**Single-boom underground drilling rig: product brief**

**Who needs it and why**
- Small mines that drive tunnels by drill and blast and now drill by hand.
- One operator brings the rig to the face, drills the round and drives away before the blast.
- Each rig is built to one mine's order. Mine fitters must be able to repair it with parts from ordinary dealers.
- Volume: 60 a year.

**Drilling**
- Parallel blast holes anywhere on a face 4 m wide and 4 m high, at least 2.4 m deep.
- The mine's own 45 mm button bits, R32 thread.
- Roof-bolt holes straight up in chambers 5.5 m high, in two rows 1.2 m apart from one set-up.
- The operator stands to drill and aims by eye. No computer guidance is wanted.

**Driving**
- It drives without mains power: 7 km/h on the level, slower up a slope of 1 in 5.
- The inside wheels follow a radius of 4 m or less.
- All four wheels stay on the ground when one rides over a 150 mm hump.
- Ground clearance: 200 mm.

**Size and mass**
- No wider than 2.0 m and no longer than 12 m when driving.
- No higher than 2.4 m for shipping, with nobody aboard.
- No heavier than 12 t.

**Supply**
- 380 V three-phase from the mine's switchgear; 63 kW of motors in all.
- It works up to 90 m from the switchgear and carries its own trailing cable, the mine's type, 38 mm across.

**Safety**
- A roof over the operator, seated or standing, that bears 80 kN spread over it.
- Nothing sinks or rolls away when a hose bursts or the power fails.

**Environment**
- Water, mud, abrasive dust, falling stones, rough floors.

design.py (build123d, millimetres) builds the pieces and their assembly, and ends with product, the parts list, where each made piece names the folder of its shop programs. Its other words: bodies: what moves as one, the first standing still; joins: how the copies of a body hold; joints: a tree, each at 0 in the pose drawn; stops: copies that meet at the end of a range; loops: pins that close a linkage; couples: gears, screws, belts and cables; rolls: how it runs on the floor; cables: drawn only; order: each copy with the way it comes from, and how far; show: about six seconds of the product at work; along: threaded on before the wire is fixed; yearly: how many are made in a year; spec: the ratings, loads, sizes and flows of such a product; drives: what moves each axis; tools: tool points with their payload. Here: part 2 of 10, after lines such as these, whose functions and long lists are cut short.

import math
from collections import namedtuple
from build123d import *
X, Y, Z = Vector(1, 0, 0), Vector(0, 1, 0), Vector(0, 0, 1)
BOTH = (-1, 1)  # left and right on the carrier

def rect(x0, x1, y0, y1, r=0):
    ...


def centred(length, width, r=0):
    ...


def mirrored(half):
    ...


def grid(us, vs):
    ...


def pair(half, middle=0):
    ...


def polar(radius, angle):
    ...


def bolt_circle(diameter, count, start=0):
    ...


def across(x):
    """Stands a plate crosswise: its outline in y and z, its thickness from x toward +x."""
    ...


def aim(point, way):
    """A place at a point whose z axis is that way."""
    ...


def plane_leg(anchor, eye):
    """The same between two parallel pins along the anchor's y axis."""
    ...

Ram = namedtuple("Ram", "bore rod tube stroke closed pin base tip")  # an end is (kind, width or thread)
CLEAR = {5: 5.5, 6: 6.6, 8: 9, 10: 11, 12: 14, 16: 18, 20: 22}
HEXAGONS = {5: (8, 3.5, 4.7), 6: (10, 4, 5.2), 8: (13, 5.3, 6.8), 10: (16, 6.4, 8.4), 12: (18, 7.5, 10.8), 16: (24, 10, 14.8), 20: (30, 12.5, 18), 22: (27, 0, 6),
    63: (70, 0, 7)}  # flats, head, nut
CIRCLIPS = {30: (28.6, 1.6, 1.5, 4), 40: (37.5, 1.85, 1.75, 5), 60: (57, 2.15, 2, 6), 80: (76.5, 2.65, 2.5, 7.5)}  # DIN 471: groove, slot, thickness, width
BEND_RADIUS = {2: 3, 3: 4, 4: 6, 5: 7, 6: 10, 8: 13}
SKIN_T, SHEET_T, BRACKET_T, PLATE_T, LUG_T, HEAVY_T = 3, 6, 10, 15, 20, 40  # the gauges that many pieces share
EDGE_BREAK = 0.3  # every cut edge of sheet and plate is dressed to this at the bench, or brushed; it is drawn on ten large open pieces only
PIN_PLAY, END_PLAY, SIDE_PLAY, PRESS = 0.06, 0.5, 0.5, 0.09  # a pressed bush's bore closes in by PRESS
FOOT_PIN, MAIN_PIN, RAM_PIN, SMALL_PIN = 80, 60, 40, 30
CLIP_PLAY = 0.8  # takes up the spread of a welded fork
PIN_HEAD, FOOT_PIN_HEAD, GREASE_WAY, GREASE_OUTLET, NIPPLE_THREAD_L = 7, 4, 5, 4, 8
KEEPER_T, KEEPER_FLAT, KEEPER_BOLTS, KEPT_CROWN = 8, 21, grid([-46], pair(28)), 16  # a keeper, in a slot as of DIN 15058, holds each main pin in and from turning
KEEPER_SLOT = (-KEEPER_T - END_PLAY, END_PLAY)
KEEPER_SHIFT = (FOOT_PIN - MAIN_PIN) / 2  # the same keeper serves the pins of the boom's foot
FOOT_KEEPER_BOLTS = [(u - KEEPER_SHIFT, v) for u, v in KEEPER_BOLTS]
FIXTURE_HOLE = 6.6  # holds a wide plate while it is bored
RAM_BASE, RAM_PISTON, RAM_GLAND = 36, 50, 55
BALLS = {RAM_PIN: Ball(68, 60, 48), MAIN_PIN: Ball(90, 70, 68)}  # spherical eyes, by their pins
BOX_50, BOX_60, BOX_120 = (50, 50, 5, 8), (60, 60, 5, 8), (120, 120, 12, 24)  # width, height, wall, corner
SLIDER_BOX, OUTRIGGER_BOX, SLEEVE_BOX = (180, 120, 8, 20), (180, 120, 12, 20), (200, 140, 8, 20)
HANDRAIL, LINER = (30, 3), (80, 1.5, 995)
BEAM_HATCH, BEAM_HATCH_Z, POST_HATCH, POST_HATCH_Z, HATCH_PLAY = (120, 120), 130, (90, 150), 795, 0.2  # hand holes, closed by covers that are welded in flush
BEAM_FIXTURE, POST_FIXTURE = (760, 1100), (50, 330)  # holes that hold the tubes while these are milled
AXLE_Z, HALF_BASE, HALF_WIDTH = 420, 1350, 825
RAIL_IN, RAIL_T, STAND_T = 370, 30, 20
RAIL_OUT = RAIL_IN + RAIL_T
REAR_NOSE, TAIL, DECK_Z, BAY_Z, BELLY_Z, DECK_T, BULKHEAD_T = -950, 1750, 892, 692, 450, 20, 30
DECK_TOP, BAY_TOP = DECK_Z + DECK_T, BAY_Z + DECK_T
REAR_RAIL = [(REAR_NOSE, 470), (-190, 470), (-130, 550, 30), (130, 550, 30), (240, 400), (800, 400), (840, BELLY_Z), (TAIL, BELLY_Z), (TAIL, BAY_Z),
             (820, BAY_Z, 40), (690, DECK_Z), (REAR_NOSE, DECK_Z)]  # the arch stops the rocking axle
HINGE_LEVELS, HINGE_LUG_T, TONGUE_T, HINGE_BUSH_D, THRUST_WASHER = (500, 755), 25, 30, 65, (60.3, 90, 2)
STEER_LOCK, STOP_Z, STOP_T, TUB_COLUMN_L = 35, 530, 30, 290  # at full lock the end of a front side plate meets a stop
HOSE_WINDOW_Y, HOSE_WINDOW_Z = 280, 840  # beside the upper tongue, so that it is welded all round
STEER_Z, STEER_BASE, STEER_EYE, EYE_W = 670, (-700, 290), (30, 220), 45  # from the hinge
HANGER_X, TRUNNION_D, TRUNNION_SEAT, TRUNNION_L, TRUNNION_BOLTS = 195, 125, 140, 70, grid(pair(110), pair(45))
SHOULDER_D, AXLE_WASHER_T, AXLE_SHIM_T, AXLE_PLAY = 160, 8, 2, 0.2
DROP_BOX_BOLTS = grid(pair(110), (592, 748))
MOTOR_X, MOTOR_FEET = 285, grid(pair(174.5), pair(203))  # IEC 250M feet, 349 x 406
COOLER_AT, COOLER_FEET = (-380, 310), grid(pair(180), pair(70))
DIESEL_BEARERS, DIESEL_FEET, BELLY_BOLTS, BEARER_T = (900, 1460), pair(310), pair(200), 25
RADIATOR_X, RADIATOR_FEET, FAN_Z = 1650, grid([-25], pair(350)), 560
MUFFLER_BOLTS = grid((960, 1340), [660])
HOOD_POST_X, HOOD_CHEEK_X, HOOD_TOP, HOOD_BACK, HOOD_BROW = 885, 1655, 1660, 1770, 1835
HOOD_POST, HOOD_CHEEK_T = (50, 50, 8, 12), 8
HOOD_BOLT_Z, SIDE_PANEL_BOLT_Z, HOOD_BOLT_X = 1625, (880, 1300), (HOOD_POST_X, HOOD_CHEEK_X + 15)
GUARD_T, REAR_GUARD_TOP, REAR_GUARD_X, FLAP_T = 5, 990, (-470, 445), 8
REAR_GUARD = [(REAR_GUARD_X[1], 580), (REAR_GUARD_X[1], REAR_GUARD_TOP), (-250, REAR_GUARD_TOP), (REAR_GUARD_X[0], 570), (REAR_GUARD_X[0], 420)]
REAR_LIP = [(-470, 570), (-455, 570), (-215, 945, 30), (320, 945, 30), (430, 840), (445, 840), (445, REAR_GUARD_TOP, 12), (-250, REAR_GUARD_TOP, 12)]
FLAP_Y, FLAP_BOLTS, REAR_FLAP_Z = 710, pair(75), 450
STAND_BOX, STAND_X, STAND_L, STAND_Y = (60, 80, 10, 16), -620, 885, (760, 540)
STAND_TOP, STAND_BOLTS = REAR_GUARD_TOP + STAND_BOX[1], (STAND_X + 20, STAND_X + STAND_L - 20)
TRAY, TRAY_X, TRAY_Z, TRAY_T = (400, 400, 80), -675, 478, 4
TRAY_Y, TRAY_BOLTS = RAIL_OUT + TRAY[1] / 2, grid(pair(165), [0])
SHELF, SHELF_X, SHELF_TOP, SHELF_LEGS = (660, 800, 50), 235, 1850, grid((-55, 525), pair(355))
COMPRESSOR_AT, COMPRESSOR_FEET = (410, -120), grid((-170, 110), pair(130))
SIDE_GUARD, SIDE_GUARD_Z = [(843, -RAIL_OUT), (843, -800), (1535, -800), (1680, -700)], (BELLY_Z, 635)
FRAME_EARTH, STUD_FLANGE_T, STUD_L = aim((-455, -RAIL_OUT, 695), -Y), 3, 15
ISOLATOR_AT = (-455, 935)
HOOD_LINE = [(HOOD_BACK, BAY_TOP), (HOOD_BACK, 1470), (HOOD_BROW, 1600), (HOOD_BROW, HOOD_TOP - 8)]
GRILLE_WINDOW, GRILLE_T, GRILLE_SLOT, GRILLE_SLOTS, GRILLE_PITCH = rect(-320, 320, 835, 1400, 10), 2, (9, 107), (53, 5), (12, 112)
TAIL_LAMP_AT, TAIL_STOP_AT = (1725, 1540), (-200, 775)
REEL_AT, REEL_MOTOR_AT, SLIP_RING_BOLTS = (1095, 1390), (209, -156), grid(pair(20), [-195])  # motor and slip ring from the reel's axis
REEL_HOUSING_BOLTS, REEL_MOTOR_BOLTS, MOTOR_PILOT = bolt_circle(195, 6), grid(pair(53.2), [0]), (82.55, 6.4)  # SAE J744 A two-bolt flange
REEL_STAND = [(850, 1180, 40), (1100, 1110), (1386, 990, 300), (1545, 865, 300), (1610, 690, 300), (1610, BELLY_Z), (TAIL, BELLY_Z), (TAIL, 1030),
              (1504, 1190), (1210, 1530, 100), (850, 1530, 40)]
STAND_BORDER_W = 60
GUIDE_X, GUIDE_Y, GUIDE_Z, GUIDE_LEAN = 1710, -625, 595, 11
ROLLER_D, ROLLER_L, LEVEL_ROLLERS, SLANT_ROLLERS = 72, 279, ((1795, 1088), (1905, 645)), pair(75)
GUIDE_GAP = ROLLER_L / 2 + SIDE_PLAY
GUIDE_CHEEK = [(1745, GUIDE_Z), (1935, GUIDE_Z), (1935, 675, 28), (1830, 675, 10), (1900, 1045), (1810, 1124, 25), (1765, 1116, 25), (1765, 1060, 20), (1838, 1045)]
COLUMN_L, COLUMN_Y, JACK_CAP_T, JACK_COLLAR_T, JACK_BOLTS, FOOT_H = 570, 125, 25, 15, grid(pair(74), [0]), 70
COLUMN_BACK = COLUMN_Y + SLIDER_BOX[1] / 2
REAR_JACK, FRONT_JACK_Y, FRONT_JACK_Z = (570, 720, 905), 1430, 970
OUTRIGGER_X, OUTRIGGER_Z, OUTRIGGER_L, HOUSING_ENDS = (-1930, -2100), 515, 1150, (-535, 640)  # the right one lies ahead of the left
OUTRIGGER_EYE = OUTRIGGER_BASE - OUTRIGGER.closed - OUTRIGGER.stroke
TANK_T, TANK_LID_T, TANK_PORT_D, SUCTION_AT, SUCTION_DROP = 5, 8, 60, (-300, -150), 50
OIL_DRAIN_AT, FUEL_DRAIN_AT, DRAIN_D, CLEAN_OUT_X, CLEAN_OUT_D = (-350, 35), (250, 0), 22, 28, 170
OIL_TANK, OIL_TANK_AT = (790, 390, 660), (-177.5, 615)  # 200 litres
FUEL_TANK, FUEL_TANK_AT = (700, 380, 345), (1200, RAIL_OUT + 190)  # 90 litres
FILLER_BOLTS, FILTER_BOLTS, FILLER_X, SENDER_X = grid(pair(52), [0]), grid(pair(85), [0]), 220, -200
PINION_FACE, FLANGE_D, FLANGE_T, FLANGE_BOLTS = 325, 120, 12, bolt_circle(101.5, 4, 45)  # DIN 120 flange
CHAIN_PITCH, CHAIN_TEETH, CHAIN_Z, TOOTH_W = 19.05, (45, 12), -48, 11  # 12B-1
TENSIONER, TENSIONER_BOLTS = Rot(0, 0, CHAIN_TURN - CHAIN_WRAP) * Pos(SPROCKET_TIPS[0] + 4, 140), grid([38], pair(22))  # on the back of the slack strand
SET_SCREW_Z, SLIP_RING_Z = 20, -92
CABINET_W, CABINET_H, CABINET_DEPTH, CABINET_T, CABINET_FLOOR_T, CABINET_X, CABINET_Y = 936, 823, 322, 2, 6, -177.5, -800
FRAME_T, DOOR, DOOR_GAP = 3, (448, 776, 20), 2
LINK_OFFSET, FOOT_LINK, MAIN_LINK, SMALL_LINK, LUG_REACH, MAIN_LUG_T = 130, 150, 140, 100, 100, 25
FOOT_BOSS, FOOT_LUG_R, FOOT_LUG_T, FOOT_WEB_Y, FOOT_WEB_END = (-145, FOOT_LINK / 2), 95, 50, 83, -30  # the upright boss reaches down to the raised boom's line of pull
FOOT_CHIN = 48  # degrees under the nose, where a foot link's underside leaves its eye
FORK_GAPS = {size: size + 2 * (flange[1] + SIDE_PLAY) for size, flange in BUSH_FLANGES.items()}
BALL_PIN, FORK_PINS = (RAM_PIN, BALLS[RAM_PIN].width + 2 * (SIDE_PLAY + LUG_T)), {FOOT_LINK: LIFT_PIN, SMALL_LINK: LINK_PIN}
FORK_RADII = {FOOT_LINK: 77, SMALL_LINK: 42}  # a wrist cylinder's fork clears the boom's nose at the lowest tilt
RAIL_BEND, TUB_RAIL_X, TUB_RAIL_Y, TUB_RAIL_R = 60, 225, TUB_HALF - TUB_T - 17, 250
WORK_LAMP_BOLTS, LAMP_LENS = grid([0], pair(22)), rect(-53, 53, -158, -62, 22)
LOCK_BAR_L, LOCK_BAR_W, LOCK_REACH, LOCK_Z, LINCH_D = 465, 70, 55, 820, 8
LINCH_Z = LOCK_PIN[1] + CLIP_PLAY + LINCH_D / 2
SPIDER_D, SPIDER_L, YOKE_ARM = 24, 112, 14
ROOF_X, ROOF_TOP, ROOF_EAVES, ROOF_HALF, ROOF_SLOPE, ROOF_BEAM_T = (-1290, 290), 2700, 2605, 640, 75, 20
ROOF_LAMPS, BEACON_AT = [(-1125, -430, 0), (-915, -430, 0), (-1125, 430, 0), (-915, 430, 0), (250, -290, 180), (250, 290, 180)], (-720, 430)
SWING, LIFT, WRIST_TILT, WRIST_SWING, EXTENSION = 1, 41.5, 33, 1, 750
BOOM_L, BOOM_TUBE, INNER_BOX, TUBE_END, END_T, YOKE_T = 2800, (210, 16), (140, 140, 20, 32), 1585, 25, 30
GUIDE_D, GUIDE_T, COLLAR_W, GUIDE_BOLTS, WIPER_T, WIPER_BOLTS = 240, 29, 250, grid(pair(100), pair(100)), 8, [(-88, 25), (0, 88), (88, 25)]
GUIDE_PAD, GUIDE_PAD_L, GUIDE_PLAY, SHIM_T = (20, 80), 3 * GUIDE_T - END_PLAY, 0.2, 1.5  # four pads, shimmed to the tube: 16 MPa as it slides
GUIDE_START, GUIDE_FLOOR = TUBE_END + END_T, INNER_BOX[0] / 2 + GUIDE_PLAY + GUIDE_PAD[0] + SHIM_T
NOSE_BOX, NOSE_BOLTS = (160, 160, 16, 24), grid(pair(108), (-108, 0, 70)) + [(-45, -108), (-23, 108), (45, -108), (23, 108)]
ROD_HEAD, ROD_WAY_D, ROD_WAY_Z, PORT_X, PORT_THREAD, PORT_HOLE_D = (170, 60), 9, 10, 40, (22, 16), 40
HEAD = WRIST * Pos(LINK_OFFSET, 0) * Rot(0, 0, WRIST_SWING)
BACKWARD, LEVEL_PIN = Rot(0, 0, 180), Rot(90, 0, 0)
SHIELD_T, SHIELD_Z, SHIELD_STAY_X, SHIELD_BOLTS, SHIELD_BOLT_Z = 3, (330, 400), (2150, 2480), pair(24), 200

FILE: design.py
# ISO 3547 wrapped bushes, greased, bear 140 MPa: those of the foot see 100 at most, those of the wrist 135
FOOT_BUSH, MAIN_BUSH, SMALL_BUSH = (FOOT_PIN + 0.04, 85, 60), (MAIN_PIN + 0.04, 65, 50), (MAIN_PIN + 0.04, 65, 40)

# Head, roll-over and cradle
HEAD_TOP, GUSSET_TAIL = 275, (30, 20)
HEAD_PLATE = mirrored([(160, -155, 90), (230, 110, 60), (230, HEAD_TOP, 15)])
ROLL = HEAD * Pos(LUG_REACH + YOKE_T, 0)
ACTUATOR_D, ACTUATOR_L, ACTUATOR_FLANGE_T, THRUST_COLLARS = 222, 480, 25, (60, 360)
ACTUATOR_BOLTS, ARM_BOLTS = bolt_circle(268, 8, 22.5), grid(pair(45), (-75, 0, 75))
# A dowel and a drive pin carry the roll torque into the arm, 100 kN each at most. The dowel locates the flange. The drive pin's flats bear with 250 MPa
# in a radial slot, which takes up any error in the distance between the two
ARM_DOWEL, (ARM_DOWEL_AT, DRIVE_PIN_AT) = (20, 50), grid([0], pair(85))
DRIVE_SLOT, DRIVE_SLOT_DEPTH, DRIVE_SLOT_LEAD = (28, 43, 6.5), 18, 0.6
DRIVE_PIN_SHANK, DRIVE_PIN_HEAD = (25, 25), (39, DRIVE_SLOT_DEPTH - END_PLAY)
CROSS_AT, CROSS_D, JOURNAL_D, FEED_Y, HUB_L, HUB_D, HUB_BORE, ARM_CHEEK_Y = (70, 190), 120, 90, 420, 170, 124, 100, 72
ARM_FIXTURE = grid(pair(ARM_CHEEK_Y + END_T / 2), [30])  # under the cheeks: they hold the flange while its slot is milled
ARM = ROLL * Pos(ACTUATOR_L + END_T, 0)
CROSS = ARM * Pos(CROSS_AT[0], 0, CROSS_AT[1])
CROSS_ENDS, CAP_BOLTS, CAP_T = (-115, FEED_Y + HUB_L / 2 + SIDE_PLAY), bolt_circle(50, 3), 15
CRADLE = CROSS * Pos(0, FEED_Y)
CRADLE_IN, CRADLE_T, CRADLE_TOP, CRADLE_SEATS = 58, 12, 140, (-410, 1020)
CRADLE_SIDE = [(-540, CRADLE_TOP), (-540, 20, 20), (-130, -90, 80), (130, -90, 80), (330, -35, 80), (1150, -35, 20), (1150, CRADLE_TOP)]
CRANK_R, CRANK_ANGLE, TIP_Y, TIP_BASE = 210, 40, FEED_Y - 164, (820, 25)
TIP_RAM = Ram(90, 45, 105, 340, 660, RAM_PIN, ("eye", EYE_W), ("eye", EYE_W))
CRANK = CROSS * Pos(0, TIP_Y) * Rot(0, CRANK_ANGLE, 0) * Pos(CRANK_R, 0)
TIP_LEG = plane_leg(CROSS * Pos(TIP_BASE[0], TIP_Y, TIP_BASE[1]), CRANK)
EXTENSION_RAM, EXTENSION_BASE = Ram(63, 40, 73, 1500, 2160, SMALL_PIN, ("eye", 115), ("tapped", 20)), (1100, 100)  # pulls the nose pad onto the rock harder than the feed pushes
CRADLE_RAIL, CRADLE_RAIL_AT = [35, (0, 90, RAIL_BEND), 90, (90, 90, 90), 900, (0, 90, 90), 90, (-90, 90, RAIL_BEND), 35], (850, 60)
CRADLE_VALVES, ACCUMULATORS = grid((250, 600), [20]), grid((-450, -330), [58])

# Feed: x from the beam's rear end, z from its underside
BEAM_L, BEAM_H, WEB_IN, WEB_T, RAIL_TIP, RAIL_LEVELS, ROD_Z = 4400, 175, 64, 8, 100, (35, 140), 320
WEB_OUT, SCREW_PORTS = WEB_IN + WEB_T, grid(pair(80), RAIL_LEVELS)
HOLDER_L, HOLDER_H, HOLDER_OUT, HOLDER_BOLT_Y, HOLDER_BOLT_X = 250, 80, 145, 130, pair(90)
PAD = [(80.4, 20), (RAIL_TIP + 0.4, 0), (80.4, -20), (80.4, -31), (105, -6), (116, -10), (116, 10), (105, 6), (80.4, 31)]  # a vee with a dovetail
PAD_KEEPER_BOLTS, HOLDER_ENDS = grid([HOLDER_BOLT_Y], pair(20)), (aim((0, 0, 0), -Z), Pos(0, 0, HOLDER_L))
RAIL_STRIP, RAIL_STRIP_T = 35, 1  # the pads run on stainless angles; their holders are set up to them within the play of their bolts
SLIDE_BOLTS, SLIDE_Z = grid(HOLDER_BOLT_X, pair(HOLDER_BOLT_Y)), RAIL_LEVELS[1] + HOLDER_H / 2
SLIDE_TOP = SLIDE_Z + PLATE_T
BEAM = CRADLE * Pos(EXTENSION_BASE[0] - EXTENSION_RAM.closed - EXTENSION_RAM.stroke + EXTENSION, 0, CRADLE_TOP + PLATE_T + HOLDER_H / 2 - RAIL_LEVELS[0])
EXTENSION_Z = EXTENSION_BASE[1] - (CRADLE.inverse() * BEAM).position.Z
HOLE_DEPTH, FEED_RAM_Z, BEAM_END_T, REAR_END_T, CARRIAGE_T = 2770, 89, 20, 30, 20
FEED_RAM = Ram(63, 40, 73, HOLE_DEPTH // 2, 1800, 0, ("tapped", 20), ("tapped", 20))  # the barrel travels
FEED_HEAD, FEED_PORT_X = (112, 90, 44), (42, 92)  # its oil comes through two ways in the rod, from a head whose hose adapters pass the beam's web
FEED_PORTS = [BEAM * aim((x, FEED_HEAD[1] / 2, FEED_RAM_Z), Y) for x in FEED_PORT_X]
FEED_MOUTHS = [(-x, -FEED_HEAD[1] / 2, 0) for x in FEED_PORT_X]
FEED_BAR, FEED_BAR_X, FEED_BAR_Z, SADDLE_X, SHEAVE_X = (50, 10), (45, 2845), 127, (232, 1842), (75, 2705)
FEED_BAR_TOP, SADDLE_BOLT_X = FEED_BAR_Z + FEED_BAR[1], [x + u for x in SADDLE_X for u in pair(25)]
# Three compacted ropes run side by side each way, on a pitch circle of 18 rope diameters. Together they break at 126 kN, 3.9 times the pull at 210 bar; they are wearing parts.
FEED_RIB_T, ROPE_D, ROPE_GROOVE_R, ROPE_LEVELS = 30, 6.5, 3.5, (-8.5, 0, 8.5)
SHEAVE_D, SHEAVE_T, SHEAVE_ROOM, SHEAVE_BUSH, SHEAVE_CHEEK_T = 125, FEED_RIB_T - END_PLAY, 65, (SMALL_PIN + 0.04, 38, 24), 8  # 64 MPa on the bush at full feed, of 100
SHEAVE_PIN, ROPE_Z, ROPE_Y = (SMALL_PIN, FEED_BAR[1] + FEED_RIB_T + SHEAVE_CHEEK_T), FEED_BAR_TOP + FEED_RIB_T / 2, SHEAVE_D / 2 - ROPE_GROOVE_R  # the beam's webs keep the rope in
SHEAVE_PINS = [BEAM * aim((x, 0, FEED_BAR_Z + SHEAVE_PIN[1]), -Z) for x in SHEAVE_X]
DRUM_X, CARRIAGE_X, STEADY_X, CARRIAGE_HOLDERS = 240, 850, 2875, pair(225)
POST_BAR, SLIDE_POST = (40, 50), 60
SLIDE_POST_X = (DRUM_X + SLIDE_POST, STEADY_X - SLIDE_POST)
ANCHOR_X, ANCHOR_BAR, ANCHOR_GAP, ANCHOR_BOLTS, TERMINAL_Y, TERMINAL_L = 1950, (30, 30), 100, (*pair(45), *pair(135)), 43, 145  # a ring spanner fits beside the web
ROPE_ANCHORS = [BEAM * Pos(ANCHOR_X, -TERMINAL_Y, ROPE_Z) * Rot(180, 0, 0), BEAM * Pos(CARRIAGE_X, TERMINAL_Y, ROPE_Z)]
ROPE_ENDS = [p * aim((s * ANCHOR_GAP, 0, 0), -X * s) for p in ROPE_ANCHORS for s in BOTH]
DRILL_BOLTS, DRILL_NOSE, ROD_START, ROD_L = grid(pair(200), pair(95)), 420, 1360, 3090
HOSE_DRUM, HOSE_DRUM_D, HOSE_DRUM_H, HOSE_DRUM_Z = (220, 4), 340, 220, 14
DRUM_SEAT, DRUM_BUSH_FLANGE = 46, (52, 3)  # the drum turns on two oil-filled bushes of ISO 2795, where its pin is left bare
DRUM_BUSH, DRUM_COLLAR_T = (RAM_PIN + 0.1, DRUM_SEAT + 0.05, 25), HOSE_DRUM_Z - DRUM_BUSH_FLANGE[1]
HOSE_BRACKET_X, BRACKET_BAR, BRACKET_Z, BRACKET_BOLTS = 2330, (80, 20), 87.5, pair(45)
BRACKET_PORTS = grid((195, 250), (250, 320, 390))
GUIDE_LINER = (48, 70, 40)
NOSE_PAD = 125  # it stands 40 before the bit, and gives 10 when it is set
CRADLE_FACE = CRADLE * aim((0, CRADLE_IN + CRADLE_T, 0), Y)
CRADLE_HOLDS = [CRADLE * Pos(x, 0, CRADLE_TOP + PLATE_T + HOLDER_H / 2) for x in CRADLE_SEATS]
SLIDE_HOLDS = [BEAM * Pos(x, 0, RAIL_LEVELS[1]) for x in (DRUM_X, STEADY_X, *(CARRIAGE_X + u for u in CARRIAGE_HOLDERS))]
HOLDERS = [p * Rot(0, 0, turn) * across(-HOLDER_L / 2) for p in [h * Rot(180, 0, 0) for h in CRADLE_HOLDS] + SLIDE_HOLDS for turn in (0, 180)]
SADDLE_HOLES = [(FEED_RAM.closed - x, 0, FEED_BAR_Z - FEED_RAM_Z) for x in SADDLE_BOLT_X]
WASHER_T = 3
SLIDES = [BEAM * Pos(DRUM_X, 0, SLIDE_Z), BEAM * Pos(STEADY_X, 0, SLIDE_Z) * BACKWARD]
DRUM_PIN, DRUM_COLLAR = (RAM_PIN, HOSE_DRUM_H + 2 * (SHEET_T + DRUM_BUSH_FLANGE[1])), SLIDES[0] * Pos(0, 0, PLATE_T + DRUM_COLLAR_T)
DRUM_FACES = pair(HOSE_DRUM_H / 2 + SHEET_T, DRUM_PIN[1] / 2)
CARRIAGE = BEAM * Pos(CARRIAGE_X, 0, SLIDE_Z)
CARRIAGE_ENDS = (DRUM_X + HOLDER_L / 2 - CARRIAGE_X, STEADY_X - HOLDER_L / 2 - CARRIAGE_X - FEED_RAM.stroke)  # they stop on the two slides
CARRIAGE_BOLTS = [(x + u, v) for x in CARRIAGE_HOLDERS for u, v in SLIDE_BOLTS]
SHANK_END = ROD_START - CARRIAGE_X
STRING = BEAM * across(ROD_START) * Pos(0, ROD_Z)
SHAFT_CAP = CROSS * aim((0, CROSS_ENDS[1], 0), Y)


def outline(corners):
    """A sketch through corners (u, v) or (u, v, radius); a plain number is a circle's diameter."""
    with BuildSketch(mode=Mode.PRIVATE) as sketch:
        if isinstance(corners, (int, float)):
            Circle(corners / 2)
        else:
            points = [c[:2] for c in corners]
            turn = sum(a[0] * b[1] - a[1] * b[0] for a, b in zip(points, points[1:] + points[:1]))
            Polygon(*(points if turn > 0 else points[::-1]), align=None)
            for u, v, radius in (c for c in corners if len(c) == 3 and c[2]):
                fillet(sketch.vertices().sort_by_distance((u, v, 0))[0], radius)
    return sketch.sketch


def prism(corners, plane, start, length, mode=Mode.ADD):
    extrude(plane.offset(start) * outline(corners), length, dir=plane.z_dir, mode=mode)


def block(xs, ys, zs, r=0, mode=Mode.ADD):
    prism(rect(*xs, *ys, r), Plane.XY, zs[0], zs[1] - zs[0], mode)


def boss(point, way, diameter, length, mode=Mode.ADD):
    with Locations(aim(point, way)):
        Cylinder(diameter / 2, length, align=(Align.CENTER, Align.CENTER, Align.MIN), mode=mode)


def bores(diameter, points, way, depth):
    with Locations(*(aim(p, way) for p in points)):
        Cylinder(diameter / 2, depth, align=(Align.CENTER, Align.CENTER, Align.MIN), mode=Mode.SUBTRACT)


def spun(profile, place=Location(), mode=Mode.ADD):
    """Revolves corners (radius, height) about the z axis of a place."""
    revolve(place * (Plane.XZ * outline(profile)), Axis.Z.located(place), mode=mode)


def strip(line, thickness, plane, start, width, radius=None):
    """Bent sheet: one skin follows the line, and the metal lies to the left of it."""
    radius = radius or BEND_RADIUS[thickness]
    points = [Vector(p) for p in line]
    lefts = [Z.cross(b - a).normalized() for a, b in zip(points, points[1:])]
    near, far = [], []
    for point, before, after in zip(points, lefts[:1] + lefts, lefts + lefts[-1:]):
        turn, other = before.cross(after).Z, point + (before + after) * thickness / (1 + before.dot(after))
        near.append((point.X, point.Y, turn and radius + thickness * (turn > 0)))
        far.append((other.X, other.Y, turn and radius + thickness * (turn < 0)))
    prism(near + far[::-1], plane, start, width)


def plate(corners, thickness, *holes, windows=()):
    """A flat plate on z = 0. A hole pattern is (diameter, spots); a window is an outline."""
    with BuildPart() as piece:
        extrude(outline(corners), thickness)
        for diameter, spots in holes:
            bores(diameter, spots, Z, thickness)
        if windows:
            extrude([outline(window).face() for window in windows], thickness, mode=Mode.SUBTRACT)
    return piece.part


def dressed(blank, thickness, size):
    """Sheet with its cut edges broken on both skins; round holes are left as cut. A size of 0 gives the blank."""
    if not size:
        return blank
    with BuildPart() as piece:
        add(blank)
        normals = {}
        for face in piece.faces():
            for edge in face.edges():
                normals.setdefault(edge, []).append(face.normal_at(edge @ 0.5))
        square = [edge for edge, ways in normals.items() if abs(ways[0].dot(ways[-1])) < 0.1]
        chamfer([edge for edge in square if not edge.is_closed and abs(edge.length - thickness) > 0.01], size)
    return piece.part


def lug(radius, reach, foot, thickness, pin, *holes, flare=0):
    """A plate round a pin at the origin; its flanks run as tangents to a foot at x = -reach, which flare widens toward +y."""
    toes = (foot / 2 + flare, foot / 2)
    upper, lower = (polar(radius, math.degrees(math.atan2(toe, -reach) - math.acos(radius / math.hypot(reach, toe)))) for toe in toes)
    with BuildPart() as piece:
        with BuildSketch():
            with BuildLine():
                flanks = Polyline(upper, (-reach, toes[0]), (-reach, -toes[1]), (lower[0], -lower[1]))
                ThreePointArc(flanks @ 1, (radius, 0), flanks @ 0)
            make_face()
        extrude(amount=thickness, dir=Z)
        for diameter, spots in ((pin, [(0, 0)]), *holes):
            bores(diameter, spots, Z, thickness)
    return piece.part


def tray(length, width, depth, thickness):
    """Sheet on z = 0 with four flanges folded up and open corners."""
    corner = 2 * (BEND_RADIUS[thickness] + thickness)
    for plane, span, run in ((Plane.XZ, length, width - corner), (Plane.YZ, width, length - corner)):
        strip([(-span / 2, depth), (-span / 2, 0), (span / 2, 0), (span / 2, depth)], thickness, plane, -run / 2, run)


def box_tube(section, length):
    width, height, wall, radius = section
    prism(centred(width, height, radius), Plane.XY, 0, length)
    prism(centred(width - 2 * wall, height - 2 * wall, radius - wall), Plane.XY, 0, length, Mode.SUBTRACT)


def sleeve(bore, outside, length, lead=1):
    """A bush or hub with a lead-in at all four edges."""
    r0, r1 = bore / 2, outside / 2
    spun([(r0 + lead, 0), (r1 - lead, 0), (r1, lead), (r1, length - lead), (r1 - lead, length), (r0 + lead, length), (r0, length - lead), (r0, lead)])


def oval(size, plane, depth, play=0, mode=Mode.ADD):
    width, length = (s - 2 * play for s in size)
    with BuildSketch(plane, mode=Mode.PRIVATE) as sketch:
        SlotOverall(length, width, rotation=90) if length > width else Circle(width / 2)
    extrude(sketch.sketch, depth, dir=plane.z_dir, mode=mode)


def hatch_seat(z):
    """On the broad face of a sliding tube, pointing into it."""
    return aim((0, -SLIDER_BOX[1] / 2, z), Y)


def bent_tube(section, steps):
    """Starts along z and bends toward x. A step is a straight length, or (turn about the tube, angle, radius)."""
    place = Location()
    with BuildPart() as piece:
        with BuildLine():
            for step in steps:
                start, heading = place.position, Plane(place).z_dir
                if isinstance(step, tuple):
                    place = place * Rot(0, 0, step[0]) * Pos(step[2], 0) * Rot(0, step[1], 0) * Pos(-step[2], 0)
                    TangentArc(start, place.position, tangent=heading)
                else:
                    place = place * Pos(0, 0, step)
                    Line(start, place.position)
        with BuildSketch():
            Circle(section[0] / 2)
            Circle(section[0] / 2 - section[1], mode=Mode.SUBTRACT)
        sweep()
    return piece.part


def headed_pin(diameter, grip, crown=10, rim=PIN_HEAD):
    """Head under z = 0, shank f7, a DIN 471 groove beyond the grip."""
    groove, slot = CIRCLIPS[diameter][:2]
    r, head, seat, tip = diameter / 2 - PIN_PLAY / 2, diameter / 2 + rim, grip + CLIP_PLAY, grip + 9
    with BuildPart() as pin:
        spun([(0, -crown), (head - 1, -crown), (head, 1 - crown), (head, 0), (r, 0), (r, seat), (groove / 2, seat), (groove / 2, seat + slot), (r, seat + slot),
              (r, tip - 1.5), (r - 1, tip), (0, tip)])
    return pin.part


def keeper_slot(shift=0):
    block((-MAIN_PIN, -KEEPER_FLAT - shift), pair(MAIN_PIN), KEEPER_SLOT, mode=Mode.SUBTRACT)


def flanged_bush(size, flange):
    """Pressed into a link from z = 0; the flange takes the thrust along the pin."""
    bore, outside, length = size
    with BuildPart() as bush:
        spun([(bore / 2, -flange[1]), (flange[0] / 2, -flange[1]), (flange[0] / 2, 0), (outside / 2, 0), (outside / 2, length - 0.6), (outside / 2 - 0.6, length), (bore / 2, length)])
    return bush.part


def circlip(diameter):
    groove, _, thickness, width = CIRCLIPS[diameter]
    with BuildPart() as ring:
        with BuildSketch():
            Circle(groove / 2 + width)
            Circle(groove / 2, mode=Mode.SUBTRACT)
            Rectangle(width, diameter, align=(Align.CENTER, Align.MAX), mode=Mode.SUBTRACT)
        extrude(amount=thickness)
    return ring.part


def clip_seat(pin):
    return Pos(0, 0, pin[1] + CLIP_PLAY + 0.05)


def hex_bolt(size, length):
    """Class 8.8, fitted with thread-locking compound."""
    flats, head = HEXAGONS[size][:2]
    with BuildPart() as bolt:
        with BuildSketch():
            RegularPolygon(flats / 2, 6, major_radius=False)
        extrude(amount=head)
        boss((0, 0, 0), -Z, size, length)
    return bolt.part


def hex_nut(size):
    with BuildPart() as nut:
        with BuildSketch():
            RegularPolygon(HEXAGONS[size][0] / 2, 6, major_radius=False)
            Circle(size / 2, mode=Mode.SUBTRACT)
        extrude(amount=HEXAGONS[size][2])
    return nut.part


def port_stud():
    """The stud end of ISO 9974, M22 x 1.5, with a long hexagon."""
    with BuildSketch(mode=Mode.PRIVATE) as sketch:
        RegularPolygon(HEXAGONS[PORT_THREAD[0]][0] / 2, 6, major_radius=False)
    extrude(sketch.sketch, 32)
    boss((0, 0, 0), -Z, *PORT_THREAD)


def ram_neck(ram, end):
    return {"tapped": 0, "eye": ram.pin + 25, "ball": ram.pin + 16, "fork": end[1] / 2 + 10}[end[0]]


def ram_end(ram, end, way):
    """An eye, ball seat, tapped hole or fork round a link at the origin; the cylinder lies toward way."""
    kind, size = end
    if kind == "tapped":
        return bores(size, [(0, 0, 0)], X * way, RAM_BASE - 4)
    pin, width = FORK_PINS[size] if kind == "fork" else (ram.pin, size)
    radius = {"eye": pin - 2, "fork": FORK_RADII.get(size), "ball": pin + 8}[kind]
    boss((0, -width / 2, 0), Y, 2 * radius, width)
    if kind == "fork":
        block((0, ram_neck(ram, end) + RAM_BASE - 4), pair(width / 2), pair(0.7 * radius))
        block(pair(size / 2 + 5), pair(FORK_GAPS[size] / 2), pair(radius), mode=Mode.SUBTRACT)
        for s in BOTH if pin == FOOT_PIN else ():
            bores(10, [(-u, s * width / 2, v) for u, v in FOOT_KEEPER_BOLTS], -Y * s, HEAVY_T)
    else:
        block(sorted((0, way * (ram_neck(ram, end) + 2))), pair(min(width, ram.rod) / 2 - 1), pair(0.7 * radius))
    bores(pin + 0.1, [(0, -width / 2, 0)], Y, width)
    if kind == "ball":
        Sphere(BALLS[pin].sphere / 2 + 0.1, rotation=(90, 0, 0), mode=Mode.SUBTRACT)


def ram_barrel(ram, ports=None):
    """The base at the origin, the gland toward +x; ports: the way that they face, if they aren't in the base."""
    start, room = ram_neck(ram, ram.base), RAM_PISTON + ram.stroke
    length = RAM_BASE + room + RAM_GLAND
    boss((start, 0, 0), X, ram.tube, length)
    if ports:
        for x in (start + 25, start + length - 35):
            boss((x, 0, 0), ports, 30, ram.tube / 2 + 18)
        boss(X * (start + 25) + ports * (ram.tube / 2 + 9), X, 12, length - 60)
    bores(ram.bore, [(start + RAM_BASE, 0, 0)], X, room)
    bores(ram.rod + 0.2, [(start + RAM_BASE + room, 0, 0)], X, RAM_GLAND)
    ram_end(ram, ram.base, 1)


def ram_rod(ram):
    """The tip at the origin, the piston toward -x."""
    tail = ram_neck(ram, ram.base) + RAM_BASE - ram.closed
    with BuildPart() as rod:
        boss((tail, 0, 0), X, ram.bore - 0.2, RAM_PISTON)
        boss((tail, 0, 0), X, ram.rod, -tail - ram_neck(ram, ram.tip))
        ram_end(ram, ram.tip, -1)
    return rod.part


def grease_way(seat, depth):
    """Under a nipple of DIN 71412, M6."""
    for diameter, length in ((6, NIPPLE_THREAD_L), (GREASE_WAY, depth)):
        bores(diameter, [seat.position], -Plane(seat).z_dir, length)


def nipple_seats(size):
    """One to each bore of a link, between its two bushes."""
    way = Z if size == FOOT_LINK else -Z
    return [aim((8, size / 2, 0), Y), aim(X * (LINK_OFFSET - 8) + way * size / 2, way)]


def universal_link(size, bore):
    """A square block with an upright bore at the origin and a level one LINK_OFFSET on, rounded about each."""
    r = size / 2
    with BuildPart() as link:
        block((0, LINK_OFFSET), pair(r), pair(r))
        for point, way in (((0, 0, -r), Z), ((LINK_OFFSET, -r, 0), Y)):
            boss(point, way, size, size)
            bores(bore, [point], way, size)
        for seat in nipple_seats(size):
            grease_way(seat, r)
    return link.part


def panel_unit(width, height, depth):
    """The body of a piece of switchgear, on a foot with two holes."""
    block(pair(width / 2), pair(height / 2 + 30), (0, 6))
    block(pair(width / 2), pair(height / 2), (6, depth), 4)
    bores(CLEAR[8], grid([0], pair(height / 2 + 16)), Z, 6)


def linings(place):
    """The places of four wear strips in a sleeve that runs along z."""
    return [place * Rot(0, 0, turn) * across(SLEEVE_BOX[turn % 180 // 90] / 2 - SLEEVE_BOX[2] - LINER[1]) for turn in range(0, 360, 90)]


def tank_wall(length, width, height):
    """Two of these, turned half round, close a tank."""
    strip([(TANK_T - length / 2, -width / 2), (length / 2, -width / 2), (length / 2, width / 2)], TANK_T, Plane.XY, 0, height)


def drive_flange(x, way, hole):
    boss((x, 0, 0), way, FLANGE_D, FLANGE_T)
    bores(hole, [(x, *p) for p in FLANGE_BOLTS], way, FLANGE_T)


def parallel_key(key, place=Location(), mode=Mode.ADD):
    with BuildSketch(Plane(place), mode=Mode.PRIVATE) as slot:
        SlotOverall(key.length, key.width)
    extrude(slot.sketch, key.height, mode=mode)


def sprocket(teeth, tip, hub, bore, key):
    boss((0, 0, -TOOTH_W / 2), Z, 2 * tip, TOOTH_W)
    boss((0, 0, 0), Z, hub, 34)
    bores(12.6, [(*p, -TOOTH_W / 2) for p in bolt_circle(2 * tip - 8, teeth)], Z, TOOTH_W)
    bores(bore, [(0, 0, -TOOTH_W)], Z, 50)
    bores(10, [(0, 0, SET_SCREW_Z)], X, hub)
    block((key.depth - key.height - bore / 2 - 0.3, 0), pair(key.width / 2), (-TOOTH_W, 50), mode=Mode.SUBTRACT)


def button(profile):
    """A 22 mm panel device (IEC 60947-5-1): its neck under z = 0."""
    spun([(0, -42), (11, -42), (11, 0), (20, 0), (20, 8), *profile])


def door_leaf():
    """Its face on z = 0, its flanges behind."""
    tray(*DOOR, CABINET_T)
    mirror(about=Plane.XY, mode=Mode.REPLACE)


def cheeks(pin, thickness):
    """The places of a fork's two plates, from the middle of its pin."""
    return [Pos(0, 0, -pin[1] / 2), Pos(0, 0, pin[1] / 2 - thickness)]


def cardan_yoke(reach, pin):
    """A yoke round the origin whose pins lie along pin, and its neck as far as x = reach."""
    prism(rect(-22, 78, -22, 22, 21), Plane((0, 0, 0), X, pin), -SPIDER_L / 2, SPIDER_L)
    prism(rect(-25, 58, -25, 25), Plane((0, 0, 0), X, pin), YOKE_ARM - SPIDER_L / 2, SPIDER_L - 2 * YOKE_ARM, Mode.SUBTRACT)
    bores(SPIDER_D + 0.1, [-pin * SPIDER_L / 2], pin, SPIDER_L)
    boss((62, 0, 0), X, 60, reach - 62)


def roof_panel(start):
    """Half of the roof's length, for a brake of 1250"""
    length = (ROOF_X[1] - ROOF_X[0]) / 2
    strip(mirrored([(ROOF_HALF, ROOF_EAVES), (ROOF_HALF - ROOF_SLOPE, ROOF_TOP)]), SHEET_T, Plane.YZ, start, length)
    bores(CLEAR[8], [(x, y + v, ROOF_TOP) for x, y, *_ in (*ROOF_LAMPS, BEACON_AT) for _, v in WORK_LAMP_BOLTS if 0 < x - start < length], -Z, SHEET_T)


def lamp_hanger(drop):
    block(pair(18), pair(36), (-16, 0), 6)
    block(pair(10), pair(12), (-drop, -16))
    bores(8, WORK_LAMP_BOLTS, -Z, 14)


def shield_stay(top):
    strip([(-40, NOSE_BOX[1] / 2), (-40, top - SHEET_T), (45, top - SHEET_T)], SHEET_T, Plane.XZ, -42, 84)
    bores(CLEAR[12], [(15, y, top) for y in SHIELD_BOLTS], -Z, SHEET_T)


def bush_seats(size, ends=None):
    upright = [aim(Z * z, -Z * s) for z, s in zip(ends or pair(size / 2), BOTH)]
    return upright + [aim((LINK_OFFSET, s * size / 2, 0), -Y * s) for s in BOTH]


def foot_link_outline(stock=0):
    """From the side, with stock on the ends and the back of the upright boss."""
    r, bottom, top = FOOT_LINK / 2, FOOT_BOSS[0] - stock, FOOT_BOSS[1] + stock
    with BuildSketch(mode=Mode.PRIVATE) as sketch:
        with BuildLine():
            nose = CenterArc((LINK_OFFSET, 0), r, -FOOT_CHIN, 90 + FOOT_CHIN)
            heel = nose @ 0 - nose % 0 * ((nose @ 0).Y - bottom) / (nose % 0).Y
            Polyline(nose @ 1, *([(r + 20, r), (r + 15, top)] if stock else []), (-r - stock, top), (-r - stock, bottom), heel, nose @ 0)
        make_face()
    return sketch.sketch


def foot_pin(size):
    with BuildPart() as pin:
        add(headed_pin(*size, KEPT_CROWN, FOOT_PIN_HEAD))
        keeper_slot(KEEPER_SHIFT)
    return pin.part


def feed_rib(start, end, bolts):
    return plate(rect(start, end, *pair(20)), FEED_RIB_T, (CLEAR[16], grid(bolts, [0])))


def sheave_cheek(start, end, pin):
    """Holds a sheave's pin from above, so that it is in double shear."""
    return plate(rect(start, end, *pair(FEED_BAR[0] / 2)), SHEAVE_CHEEK_T, (SMALL_PIN + 0.25, [(pin, 0)]))


def guide_half(gap, far, corner, thickness, *holes):
    """One of two halves round the inner tube."""
    near = INNER_BOX[0] / 2 + gap
    return plate(mirrored([(near, near, INNER_BOX[3] + gap), (near, 1), (far, 1), (far, far, corner)]), thickness, *holes)


def guide_plate(rim):
    """The slider passes its bore, and the pads lie in its four pockets."""
    with BuildPart() as piece:
        with BuildSketch():
            add(outline(rim))
            Circle(BOOM_TUBE[0] / 2 - BOOM_TUBE[1] + 1, mode=Mode.SUBTRACT)
            for turn in (0, 90):
                Rectangle(2 * GUIDE_FLOOR, GUIDE_PAD[1] + SIDE_PLAY, rotation=turn, mode=Mode.SUBTRACT)
        extrude(amount=GUIDE_T)
    return piece.part


def eye_ball(pin=RAM_PIN):
    """The inner ring of a spherical eye, with its two spacers."""
    ball = BALLS[pin]
    Sphere(ball.sphere / 2, rotation=(90, 0, 0))
    boss((0, -ball.width / 2, 0), Y, ball.spacer, ball.width)
    bores(pin, [(0, -ball.sphere, 0)], Y, 2 * ball.sphere)


def make_rear_side_plate():
    return plate(REAR_RAIL, RAIL_T, (12, MUFFLER_BOLTS))


def make_rear_bulkhead():
    return plate(rect(-RAIL_IN, RAIL_IN, 470, DECK_Z), BULKHEAD_T, (CLEAR[20], DROP_BOX_BOLTS),
        windows=[rect(*pair(65, y), *pair(28, HOSE_WINDOW_Z), 20) for y in pair(HOSE_WINDOW_Y)])


def make_axle_hanger():
    return plate(mirrored([(SHOULDER_D / 2 + 3, SHOULDER_D / 2 + 3, 78), (SHOULDER_D / 2 + 3, -110), (150, -110, 20), (RAIL_IN, 60), (RAIL_IN, DECK_Z - AXLE_Z)]), BULKHEAD_T, (20, TRUNNION_BOLTS),
        windows=[rect(-230, 230, 240, 400, 60)])


def make_rear_belly_plate():
    return plate(rect(-480, -HANGER_X - BULKHEAD_T, -RAIL_IN, RAIL_IN), BEARER_T)


def make_engine_bearer():
    return plate(centred(120, 2 * RAIL_IN), BEARER_T, (16, grid([0], DIESEL_FEET + BELLY_BOLTS)))


def make_tail_plate():
    return plate(rect(-RAIL_OUT, RAIL_OUT, BELLY_Z, BAY_TOP), HOOD_BACK - TAIL)


def make_hinge_tongue():
    return lug(100, HALF_BASE + REAR_NOSE, 390, TONGUE_T, HINGE_BUSH_D, (FIXTURE_HOLE, grid([-120], pair(70))))


def make_steering_ear():
    return lug(45, HALF_BASE + REAR_NOSE - STEER_EYE[0], 100, LUG_T, RAM_PIN, (FIXTURE_HOLE, grid((-80, -280), [0])), flare=120)  # 95 MPa at full lock and 210 bar


def make_steering_stop():
    face, foot = [polar(r, 90 - STEER_LOCK) for r in (RAIL_OUT + 10, RAIL_IN - 10)], HALF_BASE + REAR_NOSE
    return plate([*face, (foot, 215), (foot, RAIL_IN - 15)], STOP_T)


def make_steering_lock_lug():
    return lug(36, LOCK_REACH, 96, PLATE_T, SMALL_PIN + 0.6)


def make_steering_lock_bar():
    return plate(centred(LOCK_BAR_L + LOCK_BAR_W, LOCK_BAR_W, 30), LUG_T, (SMALL_PIN + 0.6, grid(pair(LOCK_BAR_L / 2), [0])))


def make_steering_lock_pin():
    r = SMALL_PIN / 2
    with BuildPart() as pin:
        spun([(0, -8), (21, -8), (22, -7), (22, 0), (r, 0), (r, 62), (r - 2, 65), (0, 65)])
        bores(LINCH_D, [(0, -r, LINCH_Z)], Y, SMALL_PIN)
    return pin.part


def make_linch_pin():  # its sprung ring snaps over the pin's end
    with BuildPart() as pin:
        boss((0, -24, 0), Y, LINCH_D, 42)
        block(pair(6), (SMALL_PIN / 2, 32), (-LINCH_D / 2, 14), 2)
        with Locations((0, 6.5, 10.2)):
            Torus(21, 1.7)
    return pin.part


def make_deck():
    return plate(rect(REAR_NOSE, 560, 8 - RAIL_OUT, RAIL_OUT - 8), DECK_T, (20, [(MOTOR_X + x, y) for x, y in MOTOR_FEET]),
        (10, [(COOLER_AT[0] + x, COOLER_AT[1] + y) for x, y in COOLER_FEET[::2]]), windows=[rect(-680, -280, -300, 180, 50)])


def make_radiator_shelf():
    return plate(rect(1595, TAIL, -RAIL_OUT, RAIL_OUT), DECK_T, (12, [(RADIATOR_X + x, y) for x, y in RADIATOR_FEET]))


def make_rear_mudguard():
    with BuildPart() as piece:
        strip(REAR_GUARD, GUARD_T, Plane.XZ, 0, HALF_WIDTH - GUARD_T - RAIL_OUT)
        spots = [y for b in FLAP_BOLTS for y in (RAIL_OUT - FLAP_Y + b, FLAP_Y + b - HALF_WIDTH + GUARD_T)]  # for either side
        bores(CLEAR[8], [(REAR_GUARD_X[0], y, REAR_FLAP_Z) for y in spots], X, GUARD_T)
    return piece.part


def make_rear_mudguard_lip():
    return plate(REAR_LIP, GUARD_T)


def make_stand_rail():
    with BuildPart() as piece:
        box_tube(STAND_BOX, STAND_L)
        bores(10, [(0, STAND_BOX[1] / 2, x - STAND_X) for x in STAND_BOLTS], -Y, STAND_BOX[2])
    return piece.part


def make_side_tray():
    with BuildPart() as piece:
        tray(*TRAY, TRAY_T)
        bores(CLEAR[10], TRAY_BOLTS, Z, TRAY_T)
        bores(CLEAR[10], [(0, -TRAY[1] / 2, TRAY[2] / 2)], Y, TRAY[1])
    return piece.part


def make_tray_gusset():
    return plate([(0, 12), (190, 12), (190, TRAY[2]), (0, 160)], TRAY_T)


def make_earth_stud():
    with BuildPart() as piece:
        boss((0, 0, 0), Z, 16, STUD_FLANGE_T)
        boss((0, 0, 0), Z, 8, STUD_L)
    return piece.part


def make_isolator_bracket():
    return plate([(-560, 1000), (-560, 870), (-500, 870), (-500, 905), (-410, 905), (-410, 870), (-350, 870), (-350, 1000)], GUARD_T, (22.5, [ISOLATOR_AT]),
        windows=[rect(-500, -410, 962, 985, 4)])


def make_shelf_leg():
    with BuildPart() as piece:
        box_tube(BOX_50, SHELF_TOP - TRAY_T - DECK_TOP)
    return piece.part


def make_compressor_shelf():
    with BuildPart() as piece:
        tray(*SHELF, TRAY_T)
        bores(CLEAR[10], [(COMPRESSOR_AT[0] - SHELF_X + x, -COMPRESSOR_AT[1] + y) for x, y in COMPRESSOR_FEET], Z, TRAY_T)
    return piece.part

def make_hood_post():
    with BuildPart() as piece:
        box_tube(HOOD_POST, HOOD_TOP - 8 - BAY_Z)
        bores(8, [(0, HOOD_POST[1] / 2, z - BAY_Z) for z in (HOOD_BOLT_Z, *SIDE_PANEL_BOLT_Z)], -Y, HOOD_POST[2])
    return piece.part


def make_hood_cheek():
    return plate([(HOOD_CHEEK_X, BAY_TOP), *HOOD_LINE, (HOOD_CHEEK_X, HOOD_TOP - 8)], HOOD_CHEEK_T, (8, grid(HOOD_BOLT_X[1:], (HOOD_BOLT_Z, *SIDE_PANEL_BOLT_Z))),
        (CLEAR[8], grid(TAIL_LAMP_AT[:1], pair(35, TAIL_LAMP_AT[1]))), (12, [TAIL_LAMP_AT]))


def make_hood_back(edge=EDGE_BREAK):
    with BuildPart() as piece:
        strip(HOOD_LINE, SKIN_T, Plane.XZ, HOOD_CHEEK_T - RAIL_OUT, 2 * (RAIL_OUT - HOOD_CHEEK_T))
        prism(GRILLE_WINDOW, Plane.YZ, HOOD_BACK - SKIN_T, SKIN_T, Mode.SUBTRACT)
        bores(22.5, [(HOOD_BACK, *TAIL_STOP_AT)], -X, SKIN_T)
    return dressed(piece.part, SKIN_T, edge)


def make_grille(edge=EDGE_BREAK):
    with BuildPart() as slot:  # with the brushed edges of its two mouths
        for plane, size, mode in zip((Plane.XZ, Plane.YZ), GRILLE_SLOT, (Mode.ADD, Mode.INTERSECT)):
            flank = [(size / 2 + edge, 0), (size / 2, edge), (size / 2, GRILLE_T - edge), (size / 2 + edge, GRILLE_T)]
            prism(mirrored(flank if edge else flank[1:3]), plane, -GRILLE_SLOT[1], 2 * GRILLE_SLOT[1], mode)
    with BuildPart() as piece:
        add(dressed(plate(rect(-335, 335, 820, 1415), GRILLE_T), GRILLE_T, edge))
        with Locations((0, (GRILLE_WINDOW[0][1] + GRILLE_WINDOW[2][1]) / 2)), GridLocations(*GRILLE_PITCH, *GRILLE_SLOTS):
            add(slot.part, mode=Mode.SUBTRACT)
    return piece.part


def make_tail_lamp_guard():
    with BuildPart() as piece:
        strip([(SKIN_T, -200), (SKIN_T, -165), (65, -70), (65, 58), (0, 58)], SKIN_T, Plane.YZ, -38, 76)
    return piece.part


def make_reel_stand():
    with BuildPart() as piece:
        extrude(outline([(x - REEL_AT[0], z - REEL_AT[1], *r) for x, z, *r in REEL_STAND]), STAND_T)
        bores(110, [(0, 0)], Z, STAND_T)
        bores(16, REEL_HOUSING_BOLTS, Z, STAND_T)
        bores(MOTOR_PILOT[0] + 0.15, [REEL_MOTOR_AT], Z, STAND_T)
        bores(12, [(REEL_MOTOR_AT[0] + u, REEL_MOTOR_AT[1] + v) for u, v in REEL_MOTOR_BOLTS], Z, STAND_T)
        bores(CLEAR[10], [*SLIP_RING_BOLTS, *((TENSIONER * Pos(*p)).position for p in TENSIONER_BOLTS)], Z, STAND_T)
    return piece.part


def make_stand_border():
    """Stiffens the sloping edge and the back of the reel stand."""
    (back, knee), head = REEL_STAND[7:9]
    inner = back - STAND_BORDER_W
    return plate([(inner, GUIDE_Z), (back, GUIDE_Z), (back, knee), head, (1440, 1085), (inner, 925, 20)], PLATE_T)


def make_guide_arm():
    with BuildPart() as piece:
        box_tube(BOX_60, 360)
    return piece.part


def make_guide_shelf():
    return plate(rect(1685, 1945, -780, -RAIL_OUT - STAND_T, 8), BRACKET_T)


def make_guide_gusset():
    return plate([(0, 0), (0, -120), (160, -125), (160, 0)], BRACKET_T, windows=[rect(12, 52, -32, -14, 6)])


def make_guide_cheek():
    return plate(GUIDE_CHEEK, BRACKET_T, (SMALL_PIN + 0.4, LEVEL_ROLLERS))


def make_guide_bridge():
    return plate(centred(56, 2 * GUIDE_GAP), BRACKET_T, (SMALL_PIN + 0.4, grid([0], SLANT_ROLLERS)))


def make_side_guard(edge=EDGE_BREAK):
    with BuildPart() as piece:
        strip(SIDE_GUARD + [(SIDE_GUARD[-1][0], -620)], SHEET_T, Plane.XY, SIDE_GUARD_Z[0], SIDE_GUARD_Z[1] - SIDE_GUARD_Z[0])
    return dressed(piece.part, SHEET_T, edge)


def make_jack_stub():
    with BuildPart() as piece:
        box_tube(BOX_120, REAR_JACK[1] - COLUMN_BACK - RAIL_OUT)
    return piece.part


def make_outrigger_beam():
    with BuildPart() as piece:
        box_tube(OUTRIGGER_BOX, OUTRIGGER_L)
        bores(SMALL_PIN + 0.25, [(0, -SLIDER_BOX[1] / 2, OUTRIGGER_EYE + FRONT_JACK_Y - COLUMN_BACK)], Y, SLIDER_BOX[1])
        oval(BEAM_HATCH, Plane(hatch_seat(BEAM_HATCH_Z)), OUTRIGGER_BOX[2], mode=Mode.SUBTRACT)
        bores(FIXTURE_HOLE, [hatch_seat(z).position for z in BEAM_FIXTURE], Y, SLIDER_BOX[1])
    return piece.part


def make_beam_cover():
    with BuildPart() as piece:
        oval(BEAM_HATCH, Plane.XY, OUTRIGGER_BOX[2], HATCH_PLAY)
    return piece.part


def make_jack_column():
    with BuildPart() as piece:
        box_tube(SLIDER_BOX, COLUMN_L)
    return piece.part


def make_jack_cap():
    return plate(rect(-90, 90, -80, COLUMN_BACK, 15), JACK_CAP_T, (CLEAR[20], [(0, 0)]))


def make_jack_collar():
    return plate(mirrored([(56, 56, 55), (56, -45), (92, -45, 10), (92, COLUMN_BACK, 15)]), JACK_COLLAR_T, (12, JACK_BOLTS), (20, [(0, COLUMN_Y)]))


def make_jack_gusset():
    return plate([(-70, 0), (-70, -15), (45, -90, 40), (55, -170), (COLUMN_Y - 60, -170), (COLUMN_Y - 60, 0)], BRACKET_T)


def make_fuel_tank_floor():
    return plate(centred(*FUEL_TANK[:2]), TANK_LID_T, (DRAIN_D, [FUEL_DRAIN_AT]))


def make_fuel_tank_wall():
    with BuildPart() as piece:
        tank_wall(*FUEL_TANK)
    return piece.part


def make_fuel_tank_top():
    return plate(centred(*FUEL_TANK[:2]), TANK_LID_T, (TANK_PORT_D, grid((FILLER_X, SENDER_X), [0])), (8, [(at + x, y) for at in (FILLER_X, SENDER_X) for x, y in FILLER_BOLTS]))


def make_oil_tank_floor():
    return plate(centred(STAND_L, OIL_TANK[1] + 16, 8), TANK_LID_T, (CLEAR[10], [(x - OIL_TANK_AT[0], y - OIL_TANK_AT[1]) for x, y in grid(STAND_BOLTS, STAND_Y)]),
        (TANK_PORT_D, [SUCTION_AT]), (8, [(SUCTION_AT[0] + x, SUCTION_AT[1]) for x, _ in FILLER_BOLTS]), (DRAIN_D, [OIL_DRAIN_AT]))


def make_oil_tank_baffle():
    return plate(rect(-170, 170, 0, 420, 5), TANK_T)


def make_oil_tank_wall():
    with BuildPart() as piece:
        tank_wall(*OIL_TANK)
    return piece.part
